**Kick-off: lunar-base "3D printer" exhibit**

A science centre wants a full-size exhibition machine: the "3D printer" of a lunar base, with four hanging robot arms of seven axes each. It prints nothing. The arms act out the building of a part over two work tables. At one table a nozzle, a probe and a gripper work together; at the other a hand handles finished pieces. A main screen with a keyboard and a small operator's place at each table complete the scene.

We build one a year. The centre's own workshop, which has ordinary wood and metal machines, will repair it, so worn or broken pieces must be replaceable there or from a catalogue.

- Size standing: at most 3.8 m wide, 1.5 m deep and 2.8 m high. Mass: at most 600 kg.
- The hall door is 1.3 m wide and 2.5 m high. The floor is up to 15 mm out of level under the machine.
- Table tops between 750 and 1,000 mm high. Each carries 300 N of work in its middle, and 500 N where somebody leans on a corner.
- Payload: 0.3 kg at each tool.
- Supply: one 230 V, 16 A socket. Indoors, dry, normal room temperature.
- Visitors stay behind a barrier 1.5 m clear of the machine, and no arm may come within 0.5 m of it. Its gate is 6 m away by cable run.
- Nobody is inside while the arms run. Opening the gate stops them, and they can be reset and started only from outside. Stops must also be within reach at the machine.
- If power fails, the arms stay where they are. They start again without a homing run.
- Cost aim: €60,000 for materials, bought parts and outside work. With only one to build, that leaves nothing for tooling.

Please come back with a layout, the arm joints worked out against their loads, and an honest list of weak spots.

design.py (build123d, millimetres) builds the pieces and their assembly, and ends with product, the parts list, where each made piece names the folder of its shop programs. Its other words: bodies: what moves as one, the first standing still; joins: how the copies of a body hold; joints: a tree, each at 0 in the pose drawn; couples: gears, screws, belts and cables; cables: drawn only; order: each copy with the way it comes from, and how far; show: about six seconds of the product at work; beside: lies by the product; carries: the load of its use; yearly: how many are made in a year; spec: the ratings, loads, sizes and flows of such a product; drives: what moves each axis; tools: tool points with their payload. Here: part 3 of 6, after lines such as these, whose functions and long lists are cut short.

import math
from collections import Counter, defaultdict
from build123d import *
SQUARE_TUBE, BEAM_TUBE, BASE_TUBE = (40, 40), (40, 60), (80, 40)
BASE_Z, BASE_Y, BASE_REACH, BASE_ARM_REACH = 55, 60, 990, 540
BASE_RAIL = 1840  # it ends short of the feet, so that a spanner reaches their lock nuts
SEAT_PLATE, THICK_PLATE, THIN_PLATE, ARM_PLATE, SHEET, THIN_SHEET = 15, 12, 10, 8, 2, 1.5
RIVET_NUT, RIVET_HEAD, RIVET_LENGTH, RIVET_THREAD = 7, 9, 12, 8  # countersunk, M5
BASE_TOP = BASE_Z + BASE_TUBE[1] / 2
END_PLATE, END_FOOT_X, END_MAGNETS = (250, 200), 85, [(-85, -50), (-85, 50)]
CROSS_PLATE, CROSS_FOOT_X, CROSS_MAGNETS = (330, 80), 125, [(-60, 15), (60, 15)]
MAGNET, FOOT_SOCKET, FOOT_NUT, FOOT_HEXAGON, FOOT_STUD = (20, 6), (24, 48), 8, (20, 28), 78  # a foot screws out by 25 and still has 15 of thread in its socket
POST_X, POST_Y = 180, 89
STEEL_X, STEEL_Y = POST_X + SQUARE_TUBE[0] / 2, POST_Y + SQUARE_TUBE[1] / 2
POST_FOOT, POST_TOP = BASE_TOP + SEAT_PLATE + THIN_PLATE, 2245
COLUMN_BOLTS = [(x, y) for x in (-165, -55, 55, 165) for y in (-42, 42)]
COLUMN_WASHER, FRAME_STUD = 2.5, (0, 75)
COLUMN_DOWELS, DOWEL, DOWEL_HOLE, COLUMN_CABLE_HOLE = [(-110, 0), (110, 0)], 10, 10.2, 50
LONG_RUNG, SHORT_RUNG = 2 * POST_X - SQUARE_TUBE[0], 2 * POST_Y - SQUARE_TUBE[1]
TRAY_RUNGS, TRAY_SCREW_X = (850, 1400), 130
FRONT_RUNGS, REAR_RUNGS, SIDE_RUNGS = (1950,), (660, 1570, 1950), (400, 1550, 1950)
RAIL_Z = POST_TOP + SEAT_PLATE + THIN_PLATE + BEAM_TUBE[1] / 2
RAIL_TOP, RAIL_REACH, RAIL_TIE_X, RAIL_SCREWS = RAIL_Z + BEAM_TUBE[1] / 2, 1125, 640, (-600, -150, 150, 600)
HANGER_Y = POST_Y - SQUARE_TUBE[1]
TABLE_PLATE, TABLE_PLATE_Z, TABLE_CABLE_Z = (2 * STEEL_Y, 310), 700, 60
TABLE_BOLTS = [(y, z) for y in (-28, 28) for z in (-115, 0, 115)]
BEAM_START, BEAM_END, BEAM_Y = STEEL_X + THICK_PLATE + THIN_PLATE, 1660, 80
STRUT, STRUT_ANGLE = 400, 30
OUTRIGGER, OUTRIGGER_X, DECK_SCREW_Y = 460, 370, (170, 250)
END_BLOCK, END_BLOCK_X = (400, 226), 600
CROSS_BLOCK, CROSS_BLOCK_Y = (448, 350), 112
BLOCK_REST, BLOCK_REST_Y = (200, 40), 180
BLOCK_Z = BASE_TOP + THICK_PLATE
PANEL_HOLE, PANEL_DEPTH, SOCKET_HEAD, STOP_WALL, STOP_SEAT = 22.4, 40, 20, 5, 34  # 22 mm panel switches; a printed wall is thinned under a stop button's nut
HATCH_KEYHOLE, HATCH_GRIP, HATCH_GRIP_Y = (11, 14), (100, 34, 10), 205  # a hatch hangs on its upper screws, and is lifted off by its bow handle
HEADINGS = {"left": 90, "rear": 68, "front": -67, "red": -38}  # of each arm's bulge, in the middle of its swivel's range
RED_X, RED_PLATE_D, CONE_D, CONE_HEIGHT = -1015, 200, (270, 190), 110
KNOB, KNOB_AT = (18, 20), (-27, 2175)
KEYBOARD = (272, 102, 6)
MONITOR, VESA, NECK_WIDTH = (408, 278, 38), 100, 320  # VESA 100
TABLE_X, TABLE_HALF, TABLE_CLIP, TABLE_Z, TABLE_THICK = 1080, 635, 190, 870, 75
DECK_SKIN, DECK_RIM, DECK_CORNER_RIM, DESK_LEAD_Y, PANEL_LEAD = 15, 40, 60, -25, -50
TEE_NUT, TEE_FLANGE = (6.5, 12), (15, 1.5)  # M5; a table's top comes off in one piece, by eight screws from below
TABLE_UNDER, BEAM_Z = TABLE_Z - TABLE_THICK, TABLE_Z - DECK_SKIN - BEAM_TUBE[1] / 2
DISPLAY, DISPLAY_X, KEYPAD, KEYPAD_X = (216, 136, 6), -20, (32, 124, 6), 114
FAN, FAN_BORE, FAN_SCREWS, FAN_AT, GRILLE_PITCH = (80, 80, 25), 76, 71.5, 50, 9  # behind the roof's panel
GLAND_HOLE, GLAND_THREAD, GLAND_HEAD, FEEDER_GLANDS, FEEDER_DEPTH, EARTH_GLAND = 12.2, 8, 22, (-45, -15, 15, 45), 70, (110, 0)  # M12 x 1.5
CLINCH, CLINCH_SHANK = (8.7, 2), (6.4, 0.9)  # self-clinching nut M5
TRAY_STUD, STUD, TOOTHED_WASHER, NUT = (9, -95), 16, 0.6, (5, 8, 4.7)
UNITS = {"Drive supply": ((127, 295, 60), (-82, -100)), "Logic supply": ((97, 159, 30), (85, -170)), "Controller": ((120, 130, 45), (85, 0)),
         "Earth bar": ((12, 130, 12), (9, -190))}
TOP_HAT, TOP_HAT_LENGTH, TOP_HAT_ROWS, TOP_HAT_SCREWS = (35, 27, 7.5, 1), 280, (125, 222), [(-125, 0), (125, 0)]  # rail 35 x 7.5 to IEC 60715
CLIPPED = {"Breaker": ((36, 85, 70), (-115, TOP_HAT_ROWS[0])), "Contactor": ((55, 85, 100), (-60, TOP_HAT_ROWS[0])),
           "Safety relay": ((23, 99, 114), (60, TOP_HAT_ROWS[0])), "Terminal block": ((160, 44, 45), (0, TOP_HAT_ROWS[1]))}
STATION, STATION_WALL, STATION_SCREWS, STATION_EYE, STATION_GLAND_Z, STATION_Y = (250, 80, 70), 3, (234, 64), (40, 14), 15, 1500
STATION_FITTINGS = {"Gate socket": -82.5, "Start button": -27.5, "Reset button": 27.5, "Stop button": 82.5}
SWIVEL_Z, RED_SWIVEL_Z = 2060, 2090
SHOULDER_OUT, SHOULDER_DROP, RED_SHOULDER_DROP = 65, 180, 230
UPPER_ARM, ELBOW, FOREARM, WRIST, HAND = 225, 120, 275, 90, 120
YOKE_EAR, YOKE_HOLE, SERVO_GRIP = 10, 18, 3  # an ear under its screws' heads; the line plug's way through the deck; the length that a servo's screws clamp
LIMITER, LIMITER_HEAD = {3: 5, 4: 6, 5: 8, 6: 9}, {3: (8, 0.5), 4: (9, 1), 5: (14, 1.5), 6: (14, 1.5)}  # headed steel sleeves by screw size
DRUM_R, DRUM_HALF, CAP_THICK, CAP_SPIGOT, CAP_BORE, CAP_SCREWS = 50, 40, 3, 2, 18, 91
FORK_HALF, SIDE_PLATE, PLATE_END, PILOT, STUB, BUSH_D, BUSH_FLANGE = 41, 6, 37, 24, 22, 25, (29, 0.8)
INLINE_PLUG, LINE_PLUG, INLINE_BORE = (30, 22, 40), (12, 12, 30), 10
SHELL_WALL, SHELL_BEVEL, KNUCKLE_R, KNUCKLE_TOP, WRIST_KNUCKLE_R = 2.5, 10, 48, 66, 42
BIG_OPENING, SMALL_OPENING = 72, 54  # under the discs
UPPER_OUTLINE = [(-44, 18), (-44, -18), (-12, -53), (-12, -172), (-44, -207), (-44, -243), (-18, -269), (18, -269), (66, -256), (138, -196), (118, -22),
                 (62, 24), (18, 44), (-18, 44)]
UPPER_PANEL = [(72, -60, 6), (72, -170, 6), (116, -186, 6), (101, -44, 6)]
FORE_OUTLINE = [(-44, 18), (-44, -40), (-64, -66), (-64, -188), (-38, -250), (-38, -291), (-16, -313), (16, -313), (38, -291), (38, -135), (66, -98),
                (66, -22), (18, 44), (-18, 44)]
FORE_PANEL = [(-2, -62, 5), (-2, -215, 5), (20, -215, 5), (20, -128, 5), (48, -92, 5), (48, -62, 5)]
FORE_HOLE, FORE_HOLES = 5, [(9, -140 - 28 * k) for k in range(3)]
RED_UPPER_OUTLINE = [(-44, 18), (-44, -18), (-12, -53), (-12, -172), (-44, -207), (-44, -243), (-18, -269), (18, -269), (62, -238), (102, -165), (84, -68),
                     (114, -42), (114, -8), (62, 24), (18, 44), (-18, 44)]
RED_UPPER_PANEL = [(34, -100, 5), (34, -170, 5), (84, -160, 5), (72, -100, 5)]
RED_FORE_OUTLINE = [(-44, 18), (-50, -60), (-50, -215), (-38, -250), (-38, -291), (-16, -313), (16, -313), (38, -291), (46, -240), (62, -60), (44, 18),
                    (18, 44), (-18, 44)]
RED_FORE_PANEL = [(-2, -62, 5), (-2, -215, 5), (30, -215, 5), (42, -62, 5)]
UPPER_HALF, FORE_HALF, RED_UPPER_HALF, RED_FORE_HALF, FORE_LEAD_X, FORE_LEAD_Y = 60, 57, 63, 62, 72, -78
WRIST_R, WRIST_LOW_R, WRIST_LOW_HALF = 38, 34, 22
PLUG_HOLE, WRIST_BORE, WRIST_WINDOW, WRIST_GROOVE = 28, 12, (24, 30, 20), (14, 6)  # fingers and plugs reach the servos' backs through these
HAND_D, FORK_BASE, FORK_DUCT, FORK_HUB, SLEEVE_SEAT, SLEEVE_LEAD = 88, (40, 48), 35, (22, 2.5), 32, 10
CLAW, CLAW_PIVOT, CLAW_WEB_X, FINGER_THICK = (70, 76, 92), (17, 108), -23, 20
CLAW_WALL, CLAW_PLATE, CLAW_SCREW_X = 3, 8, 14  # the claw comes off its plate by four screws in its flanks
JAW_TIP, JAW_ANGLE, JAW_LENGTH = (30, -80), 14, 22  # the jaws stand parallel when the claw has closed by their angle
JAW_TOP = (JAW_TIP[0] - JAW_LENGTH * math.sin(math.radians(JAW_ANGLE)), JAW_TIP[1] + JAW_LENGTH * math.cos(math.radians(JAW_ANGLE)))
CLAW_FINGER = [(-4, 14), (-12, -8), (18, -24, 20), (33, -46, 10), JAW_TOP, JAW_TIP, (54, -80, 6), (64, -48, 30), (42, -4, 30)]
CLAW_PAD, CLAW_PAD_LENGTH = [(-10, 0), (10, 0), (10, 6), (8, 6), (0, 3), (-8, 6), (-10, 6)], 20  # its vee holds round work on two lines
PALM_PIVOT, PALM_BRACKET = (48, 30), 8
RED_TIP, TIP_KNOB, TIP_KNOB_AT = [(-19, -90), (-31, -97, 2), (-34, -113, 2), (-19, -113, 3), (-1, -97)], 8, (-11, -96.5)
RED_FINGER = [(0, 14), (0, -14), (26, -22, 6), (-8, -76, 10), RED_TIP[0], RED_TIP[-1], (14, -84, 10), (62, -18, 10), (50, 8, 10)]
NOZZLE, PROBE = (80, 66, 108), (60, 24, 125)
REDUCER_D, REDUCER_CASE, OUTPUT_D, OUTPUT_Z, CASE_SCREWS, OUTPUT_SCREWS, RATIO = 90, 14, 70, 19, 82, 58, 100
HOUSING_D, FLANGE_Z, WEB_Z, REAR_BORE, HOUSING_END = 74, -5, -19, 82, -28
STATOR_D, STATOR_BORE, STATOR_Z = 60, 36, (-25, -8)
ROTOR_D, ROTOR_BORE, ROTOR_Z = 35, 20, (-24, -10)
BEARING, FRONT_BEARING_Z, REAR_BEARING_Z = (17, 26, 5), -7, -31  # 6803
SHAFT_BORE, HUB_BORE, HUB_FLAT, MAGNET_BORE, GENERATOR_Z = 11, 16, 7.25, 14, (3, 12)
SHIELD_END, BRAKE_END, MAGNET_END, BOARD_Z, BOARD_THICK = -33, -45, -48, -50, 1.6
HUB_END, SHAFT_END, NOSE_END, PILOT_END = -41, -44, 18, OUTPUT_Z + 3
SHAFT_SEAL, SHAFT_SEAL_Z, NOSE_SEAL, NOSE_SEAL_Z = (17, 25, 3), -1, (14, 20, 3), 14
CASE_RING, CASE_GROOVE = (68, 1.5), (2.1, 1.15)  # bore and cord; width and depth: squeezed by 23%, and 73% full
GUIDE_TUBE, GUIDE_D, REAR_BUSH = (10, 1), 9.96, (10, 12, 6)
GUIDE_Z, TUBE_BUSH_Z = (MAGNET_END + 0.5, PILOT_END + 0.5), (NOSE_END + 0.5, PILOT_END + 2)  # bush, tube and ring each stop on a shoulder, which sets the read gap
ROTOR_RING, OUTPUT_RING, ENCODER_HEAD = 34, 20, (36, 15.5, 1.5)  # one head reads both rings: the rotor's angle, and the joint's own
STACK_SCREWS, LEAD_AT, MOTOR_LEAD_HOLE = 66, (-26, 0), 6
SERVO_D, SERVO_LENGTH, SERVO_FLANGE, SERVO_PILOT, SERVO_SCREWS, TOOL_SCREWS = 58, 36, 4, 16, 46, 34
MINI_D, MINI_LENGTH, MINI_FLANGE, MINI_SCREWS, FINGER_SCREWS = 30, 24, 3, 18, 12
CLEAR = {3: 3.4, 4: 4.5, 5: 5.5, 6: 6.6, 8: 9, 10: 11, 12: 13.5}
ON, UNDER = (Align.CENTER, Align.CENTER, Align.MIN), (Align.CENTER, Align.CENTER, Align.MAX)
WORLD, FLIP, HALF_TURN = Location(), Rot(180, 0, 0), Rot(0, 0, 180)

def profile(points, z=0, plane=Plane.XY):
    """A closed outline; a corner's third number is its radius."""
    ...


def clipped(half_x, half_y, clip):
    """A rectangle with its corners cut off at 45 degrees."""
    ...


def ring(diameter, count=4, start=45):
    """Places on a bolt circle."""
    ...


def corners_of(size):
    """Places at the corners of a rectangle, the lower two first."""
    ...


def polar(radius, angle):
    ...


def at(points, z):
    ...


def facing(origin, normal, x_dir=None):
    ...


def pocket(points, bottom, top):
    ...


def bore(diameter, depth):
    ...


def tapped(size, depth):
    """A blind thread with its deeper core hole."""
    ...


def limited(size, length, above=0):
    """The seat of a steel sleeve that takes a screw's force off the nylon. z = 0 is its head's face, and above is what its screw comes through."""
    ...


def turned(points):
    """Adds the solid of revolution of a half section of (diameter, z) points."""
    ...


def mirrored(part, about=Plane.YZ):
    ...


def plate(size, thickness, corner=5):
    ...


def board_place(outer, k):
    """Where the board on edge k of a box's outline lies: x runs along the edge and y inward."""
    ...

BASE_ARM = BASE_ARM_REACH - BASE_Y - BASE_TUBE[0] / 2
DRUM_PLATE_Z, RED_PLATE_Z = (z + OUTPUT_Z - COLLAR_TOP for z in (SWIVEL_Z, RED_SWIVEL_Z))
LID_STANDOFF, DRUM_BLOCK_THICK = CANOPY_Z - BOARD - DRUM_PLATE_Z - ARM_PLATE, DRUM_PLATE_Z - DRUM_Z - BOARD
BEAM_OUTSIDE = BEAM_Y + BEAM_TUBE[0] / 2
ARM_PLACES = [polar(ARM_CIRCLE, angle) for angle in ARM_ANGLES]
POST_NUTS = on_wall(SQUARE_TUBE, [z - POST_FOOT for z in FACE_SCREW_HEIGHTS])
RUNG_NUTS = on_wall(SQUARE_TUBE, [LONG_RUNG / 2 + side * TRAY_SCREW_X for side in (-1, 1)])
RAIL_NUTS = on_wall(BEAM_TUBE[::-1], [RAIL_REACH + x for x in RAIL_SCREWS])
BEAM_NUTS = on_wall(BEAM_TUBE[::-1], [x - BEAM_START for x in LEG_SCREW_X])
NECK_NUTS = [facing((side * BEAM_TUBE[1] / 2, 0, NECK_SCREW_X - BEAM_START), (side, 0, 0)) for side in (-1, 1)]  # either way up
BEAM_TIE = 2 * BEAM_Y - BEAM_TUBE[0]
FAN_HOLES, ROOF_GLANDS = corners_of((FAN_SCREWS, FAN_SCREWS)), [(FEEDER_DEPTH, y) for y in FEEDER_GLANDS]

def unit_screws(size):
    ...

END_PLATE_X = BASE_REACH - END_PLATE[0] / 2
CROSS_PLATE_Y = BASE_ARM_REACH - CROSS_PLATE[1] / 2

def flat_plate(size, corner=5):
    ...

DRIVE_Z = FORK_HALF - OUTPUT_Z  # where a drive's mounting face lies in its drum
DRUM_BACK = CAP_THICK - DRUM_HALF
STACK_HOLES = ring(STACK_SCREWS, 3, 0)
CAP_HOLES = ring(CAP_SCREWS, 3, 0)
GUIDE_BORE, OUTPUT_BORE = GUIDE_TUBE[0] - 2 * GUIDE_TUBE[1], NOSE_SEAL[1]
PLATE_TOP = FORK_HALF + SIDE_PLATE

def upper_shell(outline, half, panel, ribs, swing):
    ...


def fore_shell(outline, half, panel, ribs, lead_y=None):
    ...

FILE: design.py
def make_upper_shell():
    return upper_shell(UPPER_OUTLINE, UPPER_HALF, UPPER_PANEL, [(127, -100, 120, 6.5)], DRUM_R + 4)


def make_upper_shell_left():
    return mirrored(make_upper_shell(), Plane.XY)


def make_fore_shell():
    with BuildPart() as shell:
        add(fore_shell(FORE_OUTLINE, FORE_HALF, FORE_PANEL, [(-64, -128, 96, 0), (38, -185, 70, 0)], FORE_LEAD_Y))
        with at(FORE_HOLES, FORE_HALF):
            bore(FORE_HOLE, SHELL_BEVEL)
    return shell.part


def make_fore_shell_left():
    return mirrored(make_fore_shell(), Plane.XY)


def make_red_upper_shell():
    return upper_shell(RED_UPPER_OUTLINE, RED_UPPER_HALF, RED_UPPER_PANEL, [(93, -116, 70, 10.5)], DRUM_R + 24)


def make_red_upper_shell_left():
    return mirrored(make_red_upper_shell(), Plane.XY)


def make_red_fore_shell():
    return fore_shell(RED_FORE_OUTLINE, RED_FORE_HALF, RED_FORE_PANEL, [(52 + 1.6 * k, 18 * k - 165, 12, -5) for k in range(-2, 3)])


def make_red_fore_shell_left():
    return mirrored(make_red_fore_shell(), Plane.XY)


def hub_disc(diameter, opening, height):
    """A cap over a hinge's screws, with a spigot in the shell's opening."""
    with BuildPart() as disc:
        turned([(0, 0), (opening - 5, 0), (opening - 5, -3), (opening - 0.4, -3), (opening - 0.4, 0), (diameter, 0), (diameter, height - 2), (diameter - 4, height),
                (diameter - 18, height), (diameter - 20, height - 1.5), (16, height - 1.5), (14, height), (0, height)])
    return disc.part


def make_big_disc():
    return hub_disc(82, BIG_OPENING, 5)


def make_small_disc():
    return hub_disc(68, SMALL_OPENING, 5)


def make_red_knuckle():
    with BuildPart() as knuckle:
        add(hub_disc(2 * KNUCKLE_R - 6, BIG_OPENING, 20))
        with Locations((0, 0, 15)):
            bore(BIG_OPENING - 5, 15)
    return knuckle.part


def make_elbow_cap():
    with BuildPart() as cap:
        with BuildSketch():
            with Locations((0, -13)):
                SlotCenterToCenter(26, 82, rotation=90)
        extrude(amount=6)
        chamfer(cap.faces().sort_by(Axis.Z)[-1].edges(), 2)
        with BuildSketch(Plane.XY.offset(6)):
            with Locations((0, 8)):
                SlotOverall(56, 20, rotation=90)
        extrude(amount=-2.5, mode=Mode.SUBTRACT)
        turned([(BIG_OPENING - 5, 0), (BIG_OPENING - 5, -3), (BIG_OPENING - 0.4, -3), (BIG_OPENING - 0.4, 0)])
    return cap.part


def make_elbow_guard():
    with BuildPart() as guard:
        with BuildSketch(Plane.XY.offset(DRUM_BACK)):
            add(profile([(30, -48), (DRUM_R + 7, -48), (DRUM_R + 7, 44), (30, 50)]))
            with Locations((0, -ELBOW / 2)):
                SlotCenterToCenter(ELBOW, 2 * DRUM_R, rotation=90, mode=Mode.SUBTRACT)
        extrude(amount=DRUM_HALF - DRUM_BACK)
    return guard.part


def make_guard_plate():
    return flat_plate((74, 60), 4)


WRIST_SEAT, HAND_SEAT = (half + 1 - SERVO_FLANGE - SERVO_LENGTH for half in (DRUM_HALF, WRIST_LOW_HALF))


def make_wrist():
    with BuildPart() as wrist:
        Cylinder(WRIST_R, 2 * DRUM_HALF)
        chamfer(wrist.edges().filter_by(GeomType.CIRCLE), 2)
        with BuildSketch():
            with Locations((0, -WRIST)):
                Circle(WRIST_LOW_R)
            add(profile([(-WRIST_LOW_R, -WRIST), (WRIST_LOW_R, -WRIST), (WRIST_LOW_R, 0), (-WRIST_LOW_R, 0)]))
        extrude(amount=WRIST_LOW_HALF, both=True)
        with Locations((0, 0, -DRUM_HALF)):  # the idle plate's stub
            Cylinder(STUB / 2 - 0.15, PLATE_TOP - DRUM_HALF, align=UNDER)
        for y, top, seat in ((0, DRUM_HALF, WRIST_SEAT), (-WRIST, WRIST_LOW_HALF, HAND_SEAT)):  # the servos' seats
            with Locations((0, y, top)):
                bore(SERVO_D + 0.4, top - seat)
                bore(PLUG_HOLE, top - seat + 5)
            with Locations(Pos(0, y, seat - SERVO_GRIP) * FLIP), at(ring(SERVO_SCREWS), 0):
                limited(3, SERVO_GRIP, DRUM_HALF)
        with Locations((0, 0, WRIST_SEAT - 4)):  # cable ways
            bore(WRIST_BORE, 2 * DRUM_HALF)
            bore(2 * WRIST_R - 10, DRUM_HALF + WRIST_SEAT - 8)
        with Locations((0, 3 - WRIST_R, 4 - DRUM_HALF)):
            Box(*WRIST_WINDOW, align=ON, mode=Mode.SUBTRACT)
        with Locations((0, -WRIST, -WRIST_LOW_HALF)):
            Box(WRIST_GROOVE[0], WRIST - WRIST_R, WRIST_GROOVE[1], align=(Align.CENTER, Align.MIN, Align.MIN), mode=Mode.SUBTRACT)
    return wrist.part


def make_wrist_fork():
    """The hand's hinge is the origin; its base looks toward -y."""
    top, bottom = FORK_BASE
    cheek = WRIST_LOW_HALF + 1
    with BuildPart() as fork:
        with BuildSketch():
            Circle(30)
            add(profile([(-HAND_D / 2, -bottom), (HAND_D / 2, -bottom), (HAND_D / 2, -top), (29.5, 5), (-29.5, 5), (-HAND_D / 2, -top)]))
        extrude(amount=HAND_D / 2, both=True)
        Cylinder(HAND_D / 2 - 1, 4 * bottom, rotation=(90, 0, 0), mode=Mode.INTERSECT)
        with Locations((0, -top, 0)):
            Box(HAND_D, 2 * top, 2 * cheek, align=(Align.CENTER, Align.MIN, Align.CENTER), mode=Mode.SUBTRACT)
        with BuildSketch(Plane.XY.offset(cheek)):  # the pilot's way in
            with Locations((0, 20)):
                SlotCenterToCenter(40, SERVO_PILOT + 0.3, rotation=90)
        extrude(amount=3.4, mode=Mode.SUBTRACT)
        with Locations((0, 4, cheek)):  # a cable's way from the servo's hollow shaft down to the sleeve
            Box(8, 22, FORK_DUCT - cheek + 3, align=(Align.CENTER, Align.MAX, Align.MIN), mode=Mode.SUBTRACT)
        with Locations(facing((0, -bottom, FORK_DUCT), (0, -1, 0))):
            bore(8, bottom)
        with Locations(WORLD, FLIP), Locations((0, 0, HAND_D / 2 - 1)):
            bore(*FORK_HUB)
        with at(ring(TOOL_SCREWS), cheek + SIDE_PLATE):
            limited(4, SIDE_PLATE, HAND_D / 2)
        with Locations(facing((0, -top, 0), (0, 1, 0), (1, 0, 0))), at(ring(SERVO_SCREWS), 0):
            limited(3, bottom - top)
    return fork.part


def servo_sleeve(lead_from):
    """The ribbed housing of the tool's roll servo, z up from its top; its cable comes in at (x, y)."""
    end = HAND - FORK_BASE[1] - 1
    grooves = [corner for z in (16, 34, 52) for corner in ((HAND_D, 2 - z), (HAND_D - 4, -z), (HAND_D, -2 - z))]
    with BuildPart() as sleeve:
        turned([(34, 0), (SERVO_D, 0), (SERVO_D, 4 - SLEEVE_SEAT), (HAND_D - 9, 4 - SLEEVE_SEAT), (HAND_D - 9, 0), (HAND_D, 0), *grooves, (HAND_D, 4 - end), (HAND_D - 8, -end),
                (SERVO_D + 0.4, -end), (SERVO_D + 0.4, -SLEEVE_SEAT), (34, -SLEEVE_SEAT)])
        with at(ring(SERVO_SCREWS), 0):
            bore(LIMITER[3] + 0.2, SLEEVE_SEAT)
        with Locations(facing((*lead_from, -SLEEVE_LEAD), (*lead_from, 0))):
            bore(10, math.hypot(*lead_from))
    return sleeve.part


def make_sleeve():
    return servo_sleeve((HAND_D / 2, 0))


def make_red_sleeve():
    return servo_sleeve((0, -FORK_DUCT))


# ======================================================================== Tools: z up from the flange

def tool_flange(lead):
    """The pilot's seat and the four M4 screws' sleeves."""
    bore(SERVO_PILOT + 0.3, 3.5)
    with Locations(Pos(0, 0, -SIDE_PLATE) * FLIP), at(ring(TOOL_SCREWS), 0):
        limited(4, SIDE_PLATE, PALM_BRACKET)
    if lead:
        bore(10, 20)


def make_nozzle():
    top, bottom, length = NOZZLE
    with BuildPart() as nozzle:
        turned([(0, 0), (top - 2, 0), (top, -1), (top, -12), (top - 4, -14), (top - 6, -70), (bottom, 3 - length), (bottom - 4, -length), (bottom - 8, -length),
                (bottom - 6, -70), (bottom - 6, -SIDE_PLATE), (0, -SIDE_PLATE)])
        tool_flange(False)
    return nozzle.part


def make_probe():
    flange, stem, length = PROBE
    with BuildPart() as probe:
        turned([(0, 0), (flange - 1, 0), (flange, -0.5), (flange, 0.5 - SIDE_PLATE), (flange - 1, -SIDE_PLATE), (stem, -SIDE_PLATE), (stem, -50), (stem - 8, -56),
                (stem - 10, -90), (5, -length), (0, -length)])
        tool_flange(False)
    return probe.part


CLAW_SEATS = [facing((CLAW_WEB_X, side * CLAW_PIVOT[0], -CLAW_PIVOT[1]), (1, 0, 0), (0, 1, 0)) for side in (-1, 1)]
CLAW_FLANKS = [facing((0, side * CLAW[1] / 2, -CLAW_PLATE / 2), (0, side, 0), (1, 0, 0)) for side in (-1, 1)]
CLAW_SCREWS = ring(2 * CLAW_SCREW_X, 2, 0)
JAW = facing((*JAW_TOP, 0), (*polar(1, JAW_ANGLE - 90), 0), (0, 0, 1))
PALM_SEATS = [Rot(0, 0, angle) * facing((PALM_PIVOT[0], FINGER_THICK / 2 + MINI_FLANGE + MINI_LENGTH, -PALM_PIVOT[1]), (0, -1, 0), (1, 0, 0)) for angle in (60, 180, 300)]


def mini_holes(wall):
    """The screws of a finger's servo, in a wall under z = 0."""
    with Locations(Pos(0, 0, -SERVO_GRIP) * FLIP), at(ring(MINI_SCREWS, 2, 90), 0):
        limited(3, SERVO_GRIP, wall - SERVO_GRIP)


def make_claw_plate():
    depth, width, _ = CLAW
    with BuildPart() as adapter:
        extrude(profile(clipped(depth / 2 - CLAW_WALL, width / 2 - CLAW_WALL, 7)), CLAW_PLATE)
        with Locations((0, 0, CLAW_PLATE)):
            bore(SERVO_PILOT, CLAW_PLATE)
        with at(ring(TOOL_SCREWS), CLAW_PLATE):
            bore(CLEAR[4], CLAW_PLATE)
        with Locations((0, 0, CLAW_PLATE)), Locations(*CLAW_FLANKS), at(CLAW_SCREWS, -CLAW_WALL):
            tapped(3, 7)
    return adapter.part


def make_claw_body():
    depth, width, height = CLAW
    inside = CLAW_WALL - 0.2
    with BuildPart() as body:
        extrude(profile(clipped(depth / 2, width / 2, 9)), -height)
        pocket(clipped(depth / 2 - inside, width / 2 - inside, 7), -height, 0)
        with Locations((CLAW_WEB_X, 0, -CLAW_PLATE)):  # the web that carries the fingers' servos
            Box(4, width - 5, height - CLAW_PLATE, align=(Align.MAX, Align.CENTER, Align.MAX))
            Box(4, width - 10, CLAW_PIVOT[1] + MINI_D / 2 - CLAW_PLATE, align=(Align.MAX, Align.CENTER, Align.MAX))
        with Locations(*CLAW_SEATS):
            mini_holes(4)
        with Locations(*CLAW_FLANKS), at(CLAW_SCREWS, 0):
            limited(3, CLAW_WALL)
        with BuildSketch(Plane.YZ.offset(depth / 2)):
            with Locations((14, -40)):
                SlotOverall(48, 12, rotation=90)
            with Locations((0, 12 - height)), GridLocations(18, 0, 3, 1):
                Circle(2.5)
        extrude(amount=-CLAW_WALL, mode=Mode.SUBTRACT)
    return body.part


def finger(outline, rivets):
    with BuildPart() as digit:
        with BuildSketch():
            Circle(MINI_D / 2)
            add(profile(outline))
        extrude(amount=FINGER_THICK / 2, both=True)
        with Locations(WORLD, FLIP), at(ring(FINGER_SCREWS, 2, 90), FINGER_THICK / 2):
            limited(3, FINGER_THICK)
        with at(rivets, FINGER_THICK / 2):
            bore(8, FINGER_THICK)
    return digit.part


def make_claw_finger():
    return finger(CLAW_FINGER, [(30, -18), (47, -44), (44, -66)])


def make_claw_pad():
    with BuildPart() as pad:
        extrude(profile(CLAW_PAD), CLAW_PAD_LENGTH)
    return pad.part


def make_red_finger():
    with BuildPart() as digit:
        add(finger(RED_FINGER, [(44, -10), (24, -46), (2, -80)]))
        with Locations(TIP_KNOB_AT):  # it keys the rubber tip
            Cylinder(TIP_KNOB / 2, FINGER_THICK)
    return digit.part


def make_finger_tip():
    with BuildPart() as tip:
        extrude(profile(RED_TIP), FINGER_THICK)
        with at([TIP_KNOB_AT], FINGER_THICK):
            bore(TIP_KNOB + 0.1, FINGER_THICK)
    return tip.part

def make_palm():
    with BuildPart() as palm:
        Cylinder(HAND_D / 2, SIDE_PLATE, align=UNDER)
        with Locations(*PALM_SEATS):
            with Locations((0, (PALM_PIVOT[1] - MINI_D / 2) / 2)):
                Box(MINI_D, PALM_PIVOT[1] + MINI_D / 2, PALM_BRACKET, align=UNDER)
            with Locations((MINI_D / 2, PALM_PIVOT[1], -PALM_BRACKET)):
                Box(50, PALM_BRACKET + 2, MINI_LENGTH + PALM_BRACKET, align=(Align.MAX, Align.MAX, Align.MIN))
            mini_holes(PALM_BRACKET)
        tool_flange(True)
    return palm.part


# ======================================================================== Bought parts

def shank(d, length, start=0):
    turned([(0, start), (d, start), (d, 0.12 * d - length), (0.76 * d, -length), (0, -length)])


def socket(across, top, depth):
    with BuildSketch(Plane.XY.offset(top)) as hexagon:
        RegularPolygon(across / 2, 6, major_radius=False)
    extrude(hexagon.sketch, -depth, mode=Mode.SUBTRACT)


def make_cap_screw(d, length):
    head, key = {3: (5.5, 2.5), 4: (7, 3), 5: (8.5, 4), 6: (10, 5), 8: (13, 6)}[d]
    with BuildPart() as screw:
        shank(d, length)
        Cylinder(head / 2, d, align=ON)
        socket(key, d, 0.55 * d)
    return screw.part


def make_button_screw(d, length):
    head, key = 1.9 * d, {3: 2, 4: 2.5, 5: 3}[d]
    with BuildPart() as screw:
        shank(d, length)
        turned([(0, 0), (head, 0), (head, 0.08 * d), (0.9 * head, 0.22 * d), (0.45 * head, 0.55 * d), (0, 0.55 * d)])
        socket(key, 0.55 * d, 0.35 * d)
    return screw.part


def make_flat_screw(d, length):
    with BuildPart() as screw:
        shank(d, length)
        Cone(d / 2, 1.12 * d, 0.62 * d, align=UNDER)
        socket({3: 2, 5: 3}[d], 0, 0.4 * d)
    return screw.part


def make_hex_bolt(d, length):
    across, height = {10: (16, 6.4), 12: (18, 7.5)}[d]
    with BuildPart() as bolt:
        shank(d, length)
        with BuildSketch():
            RegularPolygon(across / 2, 6, major_radius=False)
        extrude(amount=height)
    return bolt.part


def make_wood_screw():
    with BuildPart() as screw:
        turned([(0, 0), (8, 0), (4, -2), (4, -20.2), (0.3, -25), (0, -25)])
    return screw.part


def make_hatch_screw():
    with BuildPart() as screw:
        turned([(0, 3.5), (5.2, 3.5), (8, 2), (8, 0), (4.2, 0), (4.2, -9.6), (0.8, -13), (0, -13)])
    return screw.part


def make_dowel():
    with BuildPart() as dowel:
        Cylinder(DOWEL / 2, 20, align=ON)
        chamfer(dowel.edges().filter_by(GeomType.CIRCLE), 1)
    return dowel.part


def make_magnet():
    with BuildPart() as magnet:
        Cylinder(MAGNET[0] / 2, MAGNET[1], align=ON)
    return magnet.part


def make_tee_nut():
    """z = 0 is the underside of its flange; its prongs are left out"""
    (barrel, length), (flange, thick) = TEE_NUT, TEE_FLANGE
    with BuildPart() as nut:
        turned([(5, -length), (barrel, -length), (barrel, 0), (flange, 0), (flange, thick), (5, thick)])
    return nut.part


def make_standoff():
    with BuildPart() as standoff:
        with BuildSketch():
            RegularPolygon(5, 6, major_radius=False)
        extrude(amount=LID_STANDOFF)
        shank(5, ARM_PLATE)
        with Locations((0, 0, LID_STANDOFF)):
            bore(5, 16)
    return standoff.part


def make_rivet_nut():
    """As it is bought: the bulge that setting raises behind the wall is left out"""
    neck = (RIVET_NUT - RIVET_HEAD) / 2
    with BuildPart() as nut:
        turned([(5, -RIVET_LENGTH), (RIVET_NUT, -RIVET_LENGTH), (RIVET_NUT, neck), (RIVET_HEAD, 0), (CLEAR[5], 0), (CLEAR[5], RIVET_THREAD - RIVET_LENGTH), (5, RIVET_THREAD - RIVET_LENGTH)])
    return nut.part


def make_foot():
    low, high = FOOT_HEXAGON
    with BuildPart() as foot:
        turned([(0, 0), (80, 0), (80, 8), (30, low), (16, low), (16, FOOT_STUD), (0, FOOT_STUD)])
        with BuildSketch(Plane.XY.offset(low)):
            RegularPolygon(FOOT_SOCKET[0] / 2, 6, major_radius=False)
        extrude(amount=high - low)
    return foot.part


def annulus(outer, inner, span):
    with BuildPart() as part:
        turned([(inner, span[0]), (outer, span[0]), (outer, span[1]), (inner, span[1])])
    return part.part


def make_stator():
    with BuildPart() as stator:
        low, high = STATOR_Z
        turned([(STATOR_BORE, low + 2), (STATOR_BORE + 3, low + 2), (STATOR_BORE + 3, low), (STATOR_D - 3, low), (STATOR_D - 3, low + 2), (STATOR_D, low + 2),
                (STATOR_D, high), (STATOR_BORE, high)])
    return stator.part


def make_rotor():
    return annulus(ROTOR_D, ROTOR_BORE, ROTOR_Z)


def make_inner_ring():
    return annulus(BEARING[0] + 2.9, BEARING[0], (0, BEARING[2]))


def make_outer_ring():
    return annulus(BEARING[1], BEARING[0] + 3, (0, BEARING[2]))


def make_lip_seal(size):
    """z = 0 is its back; the lip looks toward the grease."""
    shaft, seat, width = size
    with BuildPart() as seal:
        turned([(shaft + 2, 0), (seat, 0), (seat, width), (seat - 2, width), (seat - 2, 1), (shaft + 2.6, 1), (shaft + 1.2, width - 0.5), (shaft, width - 0.5), (shaft, width - 1.2)])
    return seal.part


def make_case_ring():
    inside, cord = CASE_RING
    with BuildPart() as seal:
        Torus((inside + cord) / 2, cord / 2)
    return seal.part


def make_output_ring():
    """Its hub's lip stops on the end of the cable tube."""
    with BuildPart() as magnet:
        turned([(GUIDE_BORE + 0.6, MAGNET_END), (OUTPUT_RING, MAGNET_END), (OUTPUT_RING, BRAKE_END), (GUIDE_TUBE[0], BRAKE_END), (GUIDE_TUBE[0], GUIDE_Z[0]), (GUIDE_BORE, GUIDE_Z[0])])
    return magnet.part


def make_magnet_ring():
    hub, cup, track = 25, OUTPUT_RING + 1, BRAKE_END - 0.5
    with BuildPart() as magnet:
        turned([(MAGNET_BORE, HUB_END), (hub, HUB_END), (hub, track), (ROTOR_RING, track), (ROTOR_RING, MAGNET_END), (cup, MAGNET_END), (cup, SHAFT_END), (MAGNET_BORE, SHAFT_END)])
    return magnet.part


def hub_flat(start, end):
    """The flat in a hub's bore."""
    with Locations((HUB_FLAT, 0, start)):
        Box(2, 8, end - start, align=(Align.MIN, Align.CENTER, Align.MIN))


def make_brake():
    with BuildPart() as brake:
        turned([(26, BRAKE_END), (HOUSING_D - 1, BRAKE_END), (HOUSING_D - 1, SHIELD_END), (26, SHIELD_END), (26, SHIELD_END - 2), (44.2, SHIELD_END - 2),
                (44.2, SHIELD_END - 4.2), (26, SHIELD_END - 4.2)])
        with at(STACK_HOLES, SHIELD_END):
            bore(CLEAR[3], SHIELD_END - BRAKE_END)
        with at([LEAD_AT], SHIELD_END):
            bore(MOTOR_LEAD_HOLE, SHIELD_END - BRAKE_END)
    return brake.part


def make_brake_disc():
    with BuildPart() as disc:
        turned([(HUB_BORE, HUB_END), (22, HUB_END), (22, SHIELD_END - 4.1), (44, SHIELD_END - 4.1), (44, SHIELD_END - 2.1), (22, SHIELD_END - 2.1),
                (22, SHIELD_END - 1), (HUB_BORE, SHIELD_END - 1)])
        hub_flat(HUB_END, SHIELD_END - 1)
    return disc.part


def make_reducer_case():
    middle, (width, depth) = sum(CASE_RING), CASE_GROOVE
    groove = [(middle - width, 0), (middle - width, depth), (middle + width, depth), (middle + width, 0)]
    with BuildPart() as case:
        turned([(OUTPUT_D - 8, 0), *groove, (REDUCER_D, 0), (REDUCER_D, REDUCER_CASE), (OUTPUT_D + 0.1, REDUCER_CASE), (OUTPUT_D + 0.1, 2), (OUTPUT_D - 8, 2)])
        with at(ring(CASE_SCREWS), REDUCER_CASE):
            bore(CLEAR[4], REDUCER_CASE)
    return case.part


def make_reducer_output():
    floor, lip = NOSE_SEAL_Z - 1, OUTPUT_BORE - 3
    with BuildPart() as output:
        turned([(48.2, 2.1), (OUTPUT_D, 2.1), (OUTPUT_D, OUTPUT_Z), (PILOT - 0.05, OUTPUT_Z), (PILOT - 0.05, PILOT_END), (OUTPUT_BORE + 0.6, PILOT_END), (OUTPUT_BORE, PILOT_END - 0.5),
                (OUTPUT_BORE, NOSE_SEAL_Z), (lip, NOSE_SEAL_Z), (lip, floor), (48.2, floor)])
        with at(ring(OUTPUT_SCREWS), OUTPUT_Z):
            bore(5, 10)
    return output.part


def make_wave_generator():
    with BuildPart() as generator:
        low, high = GENERATOR_Z
        turned([(HUB_BORE, low), (22, low), (22, low + 3), (36, low + 3), (36, low + 1), (48, low + 1), (48, high - 1), (22, high - 1), (22, high), (HUB_BORE, high)])
        hub_flat(low, high)
    return generator.part


def make_servo_case():
    """z = 0 is the back, by which it is screwed on."""
    with BuildPart() as case:
        turned([(9, 0), (SERVO_D, 0), (SERVO_D, SERVO_LENGTH), (44.1, SERVO_LENGTH), (44.1, SERVO_LENGTH - 6), (9, SERVO_LENGTH - 6)])
        with Locations(*(facing((x, y, 0), (0, 0, -1)) for x, y in ring(SERVO_SCREWS))):
            bore(3, 7)
    return case.part


def make_servo_output():
    """z = 0 is the flange's face."""
    with BuildPart() as output:
        turned([(9, -SERVO_FLANGE - 5.9), (44, -SERVO_FLANGE - 5.9), (44, 0), (SERVO_PILOT - 0.05, 0), (SERVO_PILOT - 0.05, 3), (9, 3)])
        with at(ring(TOOL_SCREWS), 0):
            bore(4, 8)
    return output.part


def make_mini_case():
    with BuildPart() as case:
        turned([(0, 0), (MINI_D, 0), (MINI_D, MINI_LENGTH), (22.1, MINI_LENGTH), (22.1, MINI_LENGTH - 5), (0, MINI_LENGTH - 5)])
        with Locations(Plane.YX), GridLocations(MINI_SCREWS, 0, 2, 1):
            bore(3, 6)
    return case.part


def make_mini_output():
    with BuildPart() as output:
        Cylinder(11, MINI_FLANGE + 4.9, align=UNDER)
        with GridLocations(0, FINGER_SCREWS, 1, 2):
            bore(3, 6.5)
    return output.part


def make_monitor():
    with BuildPart() as monitor:
        plate(MONITOR[:2], MONITOR[2], 10)
        with Locations(Plane.YX), GridLocations(VESA, VESA, 2, 2):
            bore(4, 8)
    return monitor.part


def make_display():
    with BuildPart() as display:
        plate(DISPLAY[:2], DISPLAY[2], 3)
    return display.part


def keys(size, columns, rows, gap):
    with BuildPart() as keypad:
        plate(size[:2], size[2], 3)
        pitch = (size[0] - 6) / columns, (size[1] - 6) / rows
        with Locations((0, 0, size[2])), GridLocations(*pitch, columns, rows):
            Box(pitch[0] - gap, pitch[1] - gap, 3, align=ON)
    return keypad.part


def make_keyboard():
    return keys(KEYBOARD, 14, 5, 3)


def make_keypad():
    return keys(KEYPAD, 1, 4, 6)


def make_unit(name):
    size = UNITS[name][0]
    with BuildPart() as unit:
        Box(*size, align=ON)
        with Locations(*(facing((x, y, 0), (0, 0, -1)) for x, y in unit_screws(size))):
            bore(4, 8)
    return unit.part


def make_top_hat():
    brim, crown, height, wall = TOP_HAT
    half = [(crown / 2, 0), (crown / 2, height - wall), (brim / 2, height - wall), (brim / 2, height), (crown / 2 - wall, height), (crown / 2 - wall, wall)]
    with BuildPart() as rail:
        extrude(profile([*half, *((-y, z) for y, z in half[::-1])], plane=Plane.YZ), TOP_HAT_LENGTH / 2, both=True)
        with at(TOP_HAT_SCREWS, wall):
            bore(CLEAR[5], wall)
    return rail.part


def make_clipped_unit(name):
    """z = 0 is the tray; the unit's back hooks under the rail's brims."""
    (width, height, depth), (brim, _, rail, wall) = CLIPPED[name][0], TOP_HAT
    with BuildPart() as unit:
        with Locations((0, 0, depth)):
            Box(width, height, depth - 3, align=UNDER)
        with Locations((0, 0, rail)):
            Box(width, brim, wall, align=UNDER, mode=Mode.SUBTRACT)
            Box(width, brim - 1.2, rail, align=UNDER, mode=Mode.SUBTRACT)
    return unit.part


def make_hatch_grip():
    span, height, d = HATCH_GRIP
    with BuildPart() as grip:
        with BuildLine(Plane.XZ) as path:
            FilletPolyline((-span / 2, 0), (-span / 2, height), (span / 2, height), (span / 2, 0), radius=d)
        with BuildSketch():
            with Locations((-span / 2, 0)):
                Circle(d / 2)
        sweep(path=path.line)
        with Locations(FLIP), at(ring(span, 2, 0), 0):
            bore(4, 10)
    return grip.part


def make_panel_part(head, height, depth):
    """A 22 mm panel fitting: its head stands on z = 0, its thread passes through the panel."""
    with BuildPart() as fitting:
        turned([(0, height), (head - 6, height), (head, height - 4), (head, height - 12), (28, height - 14), (28, 0), (22, 0), (22, -depth), (0, -depth)])
    return fitting.part


def make_fan():
    """z = 0 is its intake; its blades are left out"""
    with BuildPart() as fan:
        plate(FAN[:2], FAN[2], 4)
        Hole(FAN_BORE / 2)
        with at(FAN_HOLES, FAN[2]):
            bore(CLEAR[4], FAN[2])
        Cylinder(17, FAN[2] - 2, align=ON)
        with PolarLocations(0, 2, 0, 180):
            Box(FAN[0], 4, 3, align=ON)
    return fan.part


def make_gland():
    with BuildPart() as gland:
        turned([(0, -GLAND_THREAD), (12, -GLAND_THREAD), (12, 5.5), (16.8, 5.5), (16.8, 16), (12, GLAND_HEAD), (0, GLAND_HEAD)])
        with BuildSketch():
            RegularPolygon(7.5, 6, major_radius=False)
        extrude(amount=3.5)
        Hole(3.25)
    return gland.part


def make_clinch_nut():
    (body, height), (neck, depth) = CLINCH, CLINCH_SHANK
    with BuildPart() as nut:
        turned([(5, -depth), (neck, -depth), (neck, 0), (body, 0), (body, height), (5, height)])
    return nut.part


STATION_GLAND = facing((-STATION[0] / 2, 0, STATION_GLAND_Z), (-1, 0, 0))


def make_station_case():
    (length, width, height), (tab, eye) = STATION, STATION_EYE
    with BuildPart() as case:
        plate((length, width), height)
        with BuildSketch():
            with Locations((length / 2, 0)):
                SlotCenterToCenter(tab, tab)
            with Locations(((length + tab) / 2, 0)):
                Circle(eye / 2, mode=Mode.SUBTRACT)
        extrude(amount=2 * STATION_WALL)
        pocket(clipped(length / 2 - STATION_WALL, width / 2 - STATION_WALL, 18), STATION_WALL, height)
        with at(corners_of(STATION_SCREWS), height):
            bore(4, 12)
        with Locations(STATION_GLAND):
            bore(GLAND_HOLE, STATION_WALL)
    return case.part


def make_station_lid():
    with BuildPart() as lid:
        plate(STATION[:2], STATION_WALL)
        with at(corners_of(STATION_SCREWS), STATION_WALL):
            bore(CLEAR[4], STATION_WALL)
        with at([(x, 0) for x in STATION_FITTINGS.values()], STATION_WALL):
            bore(PANEL_HOLE, STATION_WALL)
    return lid.part


def make_knob():
    d, height = KNOB
    with BuildPart() as knob:
        turned([(0, 0), (d, 0), (d, height / 2), (d / 2, height / 2 + 2), (d / 2, height - 1), (d / 2 - 2, height), (0, height)])
    return knob.part


def make_clip(diameter, width, tail, lead, leads):
    """A clip on leads that run along z; its tail points along y. Its slit is left out"""
    with BuildPart() as clip:
        Cylinder(diameter / 2, width)
        Box(3, diameter / 2 + tail, width, align=(Align.CENTER, Align.MIN, Align.CENTER))
        with at(leads, width / 2):
            bore(lead, width)
    return clip.part


def make_nut(d, across, height):
    with BuildPart() as nut:
        with BuildSketch():
            RegularPolygon(across / 2, 6, major_radius=False)
            Circle(d / 2, mode=Mode.SUBTRACT)
        extrude(amount=height)
    return nut.part


def make_limiter(d, length):
    """z = 0 is the face on which the screw's head bears."""
    head, thick = LIMITER_HEAD[d]
    with BuildPart() as limiter:
        turned([(CLEAR[d], -length), (LIMITER[d], -length), (LIMITER[d], -thick), (head, -thick), (head, 0), (CLEAR[d], 0)])
    return limiter.part


def make_grommet(hole, passage, wall, lip, barbed=True):
    """A rubber grommet, pushed into its hole from above; z = 0 is the wall's face. One without a barb is shut in by the next part."""
    tip = [(passage, -wall - 1.5), (hole, -wall - 1.5), (hole + 1, -wall - 0.5)] if barbed else [(passage, -wall)]
    with BuildPart() as grommet:
        turned([*tip, (hole, -wall), (hole, 0), (hole + 2 * lip, 0), (hole + 2 * lip, lip / 2), (passage + lip, lip / 2), (passage, 0)])
    return grommet.part


def make_inline(size, corner, lead):
    """A plug or fuse holder that hangs in a cable."""
    with BuildPart() as plug:
        Box(*size)
        chamfer(plug.edges().filter_by(Axis.Z), corner)
        with Locations(WORLD, FLIP), Locations((0, 0, size[2] / 2)):
            bore(lead, INLINE_BORE)
    return plug.part


# ======================================================================== Where each copy lies, what holds it, and when it goes in

PLACES, BODIES = defaultdict(list), defaultdict(list, frame=[])
JOINS, JOINTS, DRIVES, COUPLES, TOOLS, ORDER, CABLES, MOTOR_SEATS = [], [], [], [], [], [], [], []
X, Y, Z = Vector(1, 0, 0), Vector(0, 1, 0), Vector(0, 0, 1)
TURNS = (WORLD, HALF_TURN)
FRONT, SIDE, UPRIGHT = Plane.XZ.location, Plane.YZ.location, Rot(-90, 0, 0)


def point(place, *xyz):
    return [round(v, 3) for v in (place * Pos(*xyz)).position]


def heading(place, way):
    return [round(v, 5) for v in (place * Pos(Vector(way))).position - place.position]


def put(piece, place, body="frame", **joins):
    """Lists one more copy of a piece, and gives its name; joins: glue=copies, weld=copies and so on."""
    PLACES[piece].append(place)
    name = last(piece)
    BODIES[body].append(name)
    JOINS.extend([name, other, how] for how, others in joins.items() for other in ([others] if isinstance(others, str) else others))
    return name


def last(piece):
    return f"{piece}-{len(PLACES[piece])}"


def step(copies, place=WORLD, way=Z, travel=60):
    return {"put": [copies] if isinstance(copies, str) else list(copies), "from": heading(place, way), "travel": travel}


def group(name, first, *steps):
    """Builds these aside, and gives the name by which they go in as one."""
    ORDER.append({"group": name, "steps": [{"put": [first]}, *steps]})
    return "@" + name


def screws(piece, place, points, body="frame", travel=50):
    """Screws whose heads bear on the plane of place; gives their step."""
    return step([put(piece, place * Pos(x, y), body) for x, y in points], place, Z, travel)


def limiters(piece, place, points, body, glued_in, travel=30):
    """Steel sleeves, whose heads' faces lie on the plane of place; gives their step."""
    return step([put(piece, place * Pos(x, y), body, glue=glued_in) for x, y in points], place, Z, travel)


def flipped(points):
    return [(x, -y) for x, y in points]


def hinge(name, on, moves, place, span=None):
    JOINTS.append({"name": name, "type": "hinge", "on": on, "moves": moves, "at": point(place, 0, 0, 0), "axis": heading(place, Z), **({"range": span} if span else {})})


def on_board(outline, k, along):
    """A place on the outside of a console's or cabinet's board, y up its slope."""
    return SIDE * board_place(outline, k) * facing((along, 0, 0), (0, -1, 0), (0, 0, 1))


def build_base():
    rails = [put("Base rail", facing((-BASE_RAIL / 2, y, BASE_Z), X, Y)) for y in (BASE_Y, -BASE_Y)]
    seat = put("Seat plate", Pos(0, 0, BASE_TOP), weld=rails)
    ORDER.extend([{"put": [rails[0]]}, step(seat), step(rails[1], WORLD, -Y, 200)])
    later = []
    for turn, rail in zip(TURNS, rails[::-1]):
        arms = [put("Base arm", turn * facing((x, BASE_ARM - BASE_ARM_REACH, BASE_Z), -Y, X), weld=rail) for x in (-BASE_Y, BASE_Y)]
        end, cross = turn * Pos(END_PLATE_X, 0, BASE_TOP), turn * Pos(0, -CROSS_PLATE_Y, BASE_TOP)
        plates = [put("End foot plate", end, weld=rails), put("Cross foot plate", cross, weld=arms), put("Block rest", turn * Pos(0, -BLOCK_REST_Y, BASE_TOP), weld=arms)]
        ORDER.extend([step(arms, turn, -Y), step(plates)])
        for holder, place, feet, magnets in zip(plates, (end, cross), ([END_FOOT_X], [-CROSS_FOOT_X, CROSS_FOOT_X]), (END_MAGNETS, CROSS_MAGNETS)):
            for x in feet:
                socket_end = place * Pos(x, 0, THICK_PLATE - 1 - FOOT_SOCKET[1])
                ORDER.append(step(put("Foot socket", socket_end, weld=holder), WORLD, -Z))
                foot = put("Levelling foot", place * Pos(x, 0, -BASE_TOP))
                later.append(step(group(f"{foot} with its nut", foot, step(put("Foot nut", socket_end * FLIP), travel=55)), WORLD, -Z, 90))
            later.append(step([put("Magnet", place * Pos(x, y, THICK_PLATE - MAGNET[1]), glue=holder) for x, y in magnets], travel=15))
    ORDER.extend(later)
    return seat


def close_base():
    """When the finished machine has been levelled, the floor blocks slide in over its feet; each lies on two magnets."""
    magnets = (f"Magnet-{k + 1}" for k in range(len(PLACES["Magnet"])))
    for turn in TURNS:
        for piece, place in (("End block", Pos(END_BLOCK_X, 0)), ("Cross block", Pos(0, -CROSS_BLOCK_Y) * Rot(0, 0, -90))):
            place = turn * Pos(0, 0, BLOCK_Z) * place
            ORDER.append(step(put(piece, place, magnet=[next(magnets), next(magnets)]), place, X, 560))


def bolt_down(upper, seat, z):
    """One welded frame on the next: two dowels in the seat plate and eight bolts."""
    ORDER.extend([step([put("Dowel", Pos(x, y, z - THICK_PLATE), press=seat) for x, y in COLUMN_DOWELS]), step(upper),
                  screws("Washer M12", Pos(0, 0, z + THIN_PLATE), COLUMN_BOLTS), screws("Hex bolt M12x25", Pos(0, 0, z + THIN_PLATE + COLUMN_WASHER), COLUMN_BOLTS)])


def rivet_nuts(tubes, seats):
    """Set once the frame is welded and painted; gives a step for each tube."""
    steps = []
    for name in tubes:
        piece, number = name.split("-")
        places = [PLACES[piece][int(number) - 1] * seat for seat in seats]
        steps.append(step([put("Rivet nut", place, crimp=name) for place in places], places[0], Z, 20))
    return steps


def build_column(base_seat):
    flange = put("Flange plate", Pos(0, 0, POST_FOOT - THIN_PLATE))
    posts = [[put("Post", turn * Pos(x, -POST_Y, POST_FOOT), weld=flange) for x in (-POST_X, POST_X)] for turn in TURNS]
    steps = [step(posts[0] + posts[1])]
    for k, turn in enumerate(TURNS):
        rungs = [("Long rung", z) for z in (FRONT_RUNGS, REAR_RUNGS)[k]] + [("Tray rung", z) for z in TRAY_RUNGS if k == 0]
        beside = [posts[k][1], posts[1 - k][0]]
        steps += [step([put(piece, turn * facing((-LONG_RUNG / 2, -POST_Y, z), X, Z), weld=posts[k]) for piece, z in rungs], turn, -Y),
                  step([put("Short rung", turn * facing((POST_X, -SHORT_RUNG / 2, z), Y, X), weld=beside) for z in SIDE_RUNGS], turn, X),
                  step(put("Table pad", turn * Pos(STEEL_X, 0, TABLE_PLATE_Z) * SIDE, weld=beside), turn, X)]
    seat = put("Seat plate", Pos(0, 0, POST_TOP), weld=posts[0] + posts[1])
    steps += [step(seat), *rivet_nuts(posts[0] + posts[1], POST_NUTS), *rivet_nuts(("Tray rung-1", "Tray rung-2"), RUNG_NUTS)]
    bolt_down(group("column frame", flange, *steps), base_seat, POST_FOOT - THIN_PLATE)
    ORDER.extend([screws("Toothed washer", Pos(0, 0, POST_FOOT), [FRAME_STUD]), screws("Frame earth screw", Pos(0, 0, POST_FOOT + TOOTHED_WASHER), [FRAME_STUD])])
    return seat


def build_ladder(column_seat):
    flange = put("Flange plate", Pos(0, 0, POST_TOP + SEAT_PLATE))
    rails = [put("Canopy rail", turn * facing((-RAIL_REACH, -POST_Y, RAIL_Z), X, -Z), weld=flange) for turn in TURNS]
    steps = [step(rails), step([put("Short rung", facing((x, -SHORT_RUNG / 2, RAIL_Z), Y, X), weld=rails) for x in (-RAIL_TIE_X, RAIL_TIE_X)])]
    for kind, x, z in (("Drum", TABLE_X, DRUM_PLATE_Z), ("Red", RED_X, RED_PLATE_Z)):
        hangers = [put(f"{kind} hanger", Pos(x, side * HANGER_Y, z + ARM_PLATE), weld=rail) for side, rail in zip((-1, 1), rails)]
        steps += [step(hangers, WORLD, -Z, 80), step(put(f"{kind} plate", Pos(x, 0, z), weld=hangers), WORLD, -Z)]
    bolt_down(group("canopy ladder", flange, *steps, *rivet_nuts(rails, RAIL_NUTS)), column_seat, POST_TOP + SEAT_PLATE)


def build_table_frames():
    level = TABLE_Z - DECK_SKIN - SQUARE_TUBE[1] / 2
    for turn, name in zip(TURNS, ("right", "left")):
        place = turn * Pos(STEEL_X + THICK_PLATE, 0, TABLE_PLATE_Z) * SIDE
        mount, beams, steps, nuts = put("Table plate", place), [], [], []
        for side, upper_wall in zip((-1, 1), NECK_NUTS):
            beams.append(beam := put("Table beam", turn * facing((BEAM_START, side * BEAM_Y, BEAM_Z), X, Z * side), weld=mount))
            run, rise = polar(1, STRUT_ANGLE)
            foot = (BEAM_START, side * BEAM_Y, TABLE_UNDER - STRUT * rise)
            outriggers = [put("Outrigger", turn * facing((TABLE_X + x, side * BEAM_OUTSIDE, level), Y * side, X * side), weld=beam) for x in (-OUTRIGGER_X, OUTRIGGER_X)]
            steps += [step(beam, turn, X), step(put("Table strut", turn * facing(foot, (run, 0, rise), (-rise, 0, run)), weld=[mount, beam]), turn, Y * side),
                      step(outriggers, turn, Y * side)]
            nuts += rivet_nuts([beam], BEAM_NUTS) + rivet_nuts([beam], [upper_wall])
        ties = [put("Beam tie", turn * facing((TABLE_X + x, -BEAM_TIE / 2, level), Y, X), weld=beams) for x in (-OUTRIGGER_X, OUTRIGGER_X)]
        ORDER.extend([step(group(f"{name} table frame", mount, *steps, step(ties), *nuts), turn, X), screws("Hex bolt M10x20", place * Pos(0, 0, THIN_PLATE), TABLE_BOLTS)])


def fit_drive(axis, seat, output, housed_in, driven):
    """One joint drive. seat: its mounting face in the link that houses it; output: the same, turned with the link that its output is screwed to.

    Gives the steps that put it into its drum."""
    rotor_body = f"{axis} rotor"
    shaft, housing = put("Rotor shaft", seat, rotor_body), put("Motor housing", seat, housed_in)
    shield, stator = put("End shield", seat, housed_in), put("Stator", seat, housed_in, glue=housing)
    rotor = put("Rotor", seat, rotor_body, glue=shaft)
    front, rear = ([put("Bearing inner ring", seat * Pos(0, 0, z), rotor_body, press=shaft), put("Bearing outer ring", seat * Pos(0, 0, z), housed_in, glue=bore_of)]
                   for z, bore_of in ((FRONT_BEARING_Z, housing), (REAR_BEARING_Z, shield)))
    steady = put("Rear bush", seat * Pos(0, 0, SHAFT_END), rotor_body, press=shaft)
    rotor_set = group(f"{axis} rotor set", shaft, step(steady, seat, -Z, 15), step(rotor, seat, -Z, 45), step(front, seat, Z, 25), step(rear, seat, -Z, 25))
    lined = group(f"{axis} shield", shield, step(put("Lead grommet", seat * Pos(*LEAD_AT, REAR_BEARING_Z + BEARING[2]), housed_in, press=shield), seat, Z, 15))
    reducer = [put("Wave generator", seat, rotor_body, glue=shaft), put("Reducer output", output, driven), put("Reducer case", seat, housed_in)]
    guide, card = put("Cable tube", output, driven), put("Driver board", seat * Pos(0, 0, BOARD_Z) * FLIP, housed_in)
    guide_set = group(f"{axis} tube", guide, step(put("Tube bush", output, driven, glue=[guide, reducer[1]]), seat, Z, 12))
    card_set = group(f"{axis} board", card, step(put("Encoder head", seat, housed_in, solder=card), seat, Z, 10))
    motor = [stator, rotor_set, lined, [put("Brake", seat, housed_in), put("Brake disc", seat, rotor_body, glue=shaft)], put("Magnet ring", seat, rotor_body, glue=shaft)]
    behind = [put("Output ring", output, driven, glue=guide), [put("Board spacer", seat * Pos(x, y), housed_in) for x, y in STACK_HOLES], card_set]
    seals = [put("Shaft seal", seat * Pos(0, 0, SHAFT_SEAL_Z), housed_in, press=housing), put("Case O-ring", seat * Pos(0, 0, CASE_GROOVE[1] / 2), housed_in)]
    gearing = [seals, reducer, put("Nose seal", output * Pos(0, 0, NOSE_SEAL_Z + NOSE_SEAL[2]) * FLIP, driven, press=reducer[1])]
    drive = group(f"{axis} drive", housing, *(step(copies, seat, -Z, 50) for copies in motor), *(step(copies, seat, Z, 25) for copies in gearing), step(guide_set, seat, Z, 75),
                  *(step(copies, seat, -Z, 45) for copies in behind), screws("Button screw M3x30", seat * Pos(0, 0, BOARD_Z - BOARD_THICK) * FLIP, STACK_HOLES, housed_in))
    MOTOR_SEATS.append((housed_in, seat))
    hinge(rotor_body, housed_in, rotor_body, seat)
    COUPLES.append({"follows": rotor_body, "drive": axis, "ratio": -RATIO, "between": reducer[:2], "unit": True})
    DRIVES.append({"joint": axis, "by": [stator, rotor], "rated": 33, "peak": 56, "speed": 15 if axis.endswith("shoulder") else 20, "brake": True})
    return [step(drive, seat, Z, 80), screws("Cap screw M4x25", seat * Pos(0, 0, REDUCER_CASE), ring(CASE_SCREWS), housed_in)]


def fit_drum(axis, link, other, housed_in, driven, clocked=WORLD):
    """A drive and its cap in the drum at the origin of link; clocked turns its outer plug toward the cable's channel."""
    cap = link * Pos(0, 0, DRUM_BACK) * FLIP
    cover = put("Drum cap", cap, housed_in)
    lined = group(f"{axis} cap", cover, step(put("Cap grommet", cap * FLIP, housed_in, snap=cover), cap, -Z, 20))
    return [*fit_drive(axis, link * Pos(0, 0, DRIVE_Z) * clocked, other * Pos(0, 0, DRIVE_Z), housed_in, driven), step(lined, cap, Z, 20),
            screws("Flat screw M3x8", cap * Pos(0, 0, CAP_THICK), CAP_HOLES, housed_in)]


def sleeved_screws(screw, limiter, place, points, body, glued_in, travel=30):
    """Screws that clamp steel sleeves in a nylon piece; gives both steps."""
    return [limiters(limiter, place, points, body, glued_in, travel), screws(screw, place, points, body)]


def fit_servo(axis, back, flange, housed_in, driven, speed):
    pair = [put("Servo case", back, housed_in), put("Servo output", flange, driven)]
    DRIVES.append({"joint": axis, "by": pair, "rated": 7, "peak": 14, "speed": speed, "brake": True})
    return step(pair, back, Z, 50)


def fit_finger(axis, seat, piece, holder, hand, mirror_it, span):
    flange = seat * Pos(0, 0, MINI_LENGTH + MINI_FLANGE)
    pair = [put("Finger servo case", seat, hand), put("Finger servo output", flange, axis)]
    place = flange * Pos(0, 0, FINGER_THICK / 2) * Rot(0, 180 * mirror_it, 0)
    hinge(axis, hand, axis, place, span)
    DRIVES.append({"joint": axis, "by": pair, "rated": 1, "peak": 2, "speed": 60})
    digit = put(piece, place, axis)
    rubber = put("Claw pad", place * JAW, axis, glue=digit) if piece == "Claw finger" else put("Finger tip", place * Pos(0, 0, -FINGER_THICK / 2), axis, glue=digit)
    return [step(pair, seat, -Y, 40), *sleeved_screws("Button screw M3x8", "Limiter M3x3", seat * Pos(0, 0, -SERVO_GRIP) * FLIP, ring(MINI_SCREWS, 2, 90), hand, holder, 10),
            step(group(f"{axis} with its rubber", digit, step(rubber, place, Z, 25)), seat, Z, 20),
            *sleeved_screws("Button screw M3x25", "Limiter M3x20", flange * Pos(0, 0, FINGER_THICK), ring(FINGER_SCREWS, 2, 90), axis, digit, 22)]


WHITE_MOUNTS = [(TABLE_X + x, y, SWIVEL_Z) for x, y in ARM_PLACES]
ARMS = {"left": (WHITE_MOUNTS[0], (-15, 7, 6, -20, 22, 0), "Nozzle", 118),
        "rear": (WHITE_MOUNTS[1], (-10, 8, 4, -25, 35, 0), "Probe", 125),
        "front": (WHITE_MOUNTS[2], (0, 0, 3, 48, -51, 0), "Claw body", 170),
        "red": ((RED_X, 0, RED_SWIVEL_Z), (-8, 0, 4, 4, 0, 0), "Palm", 135)}
# Ranges, from hanging straight. Toward the bulge, an upper elbow ends just before the forearm's knuckle meets the upper arm's cheek.
AXES = {"swivel": (-90, 90), "shoulder": (-45, 45), "upper elbow": (-90, 55), "lower elbow": (-90, 90), "upper wrist": (-90, 90), "lower wrist": (-90, 90), "roll": (-180, 180)}
RED_AXES = {**AXES, "upper elbow": (-90, 85)}
LINKS = ("yoke", "upper arm", "elbow", "forearm", "wrist", "hand", "tool")


def arm_frames(name):
    """The swivel's face, the shoulder, and then each link at its hinge."""
    mount, angles, *_ = ARMS[name]
    swivel = Pos(*mount) * Rot(0, 0, HEADINGS[name])
    frames = [swivel, swivel * FRONT * Pos(SHOULDER_OUT, -(RED_SHOULDER_DROP if name == "red" else SHOULDER_DROP))]
    for length, angle in zip((0, UPPER_ARM, ELBOW, FOREARM, WRIST), angles):
        frames.append(frames[-1] * Pos(0, -length) * Rot(0, 0, angle))
    return [*frames, frames[-1] * Pos(0, -HAND) * UPRIGHT * Rot(0, 0, angles[-1])]


def swivel_seat(name):
    """Its +y, where the feeder comes in and the stop pin stands, points away from the arm's bulge."""
    return arm_frames(name)[0] * Rot(0, 0, -90) * FLIP * Pos(0, 0, -OUTPUT_Z)
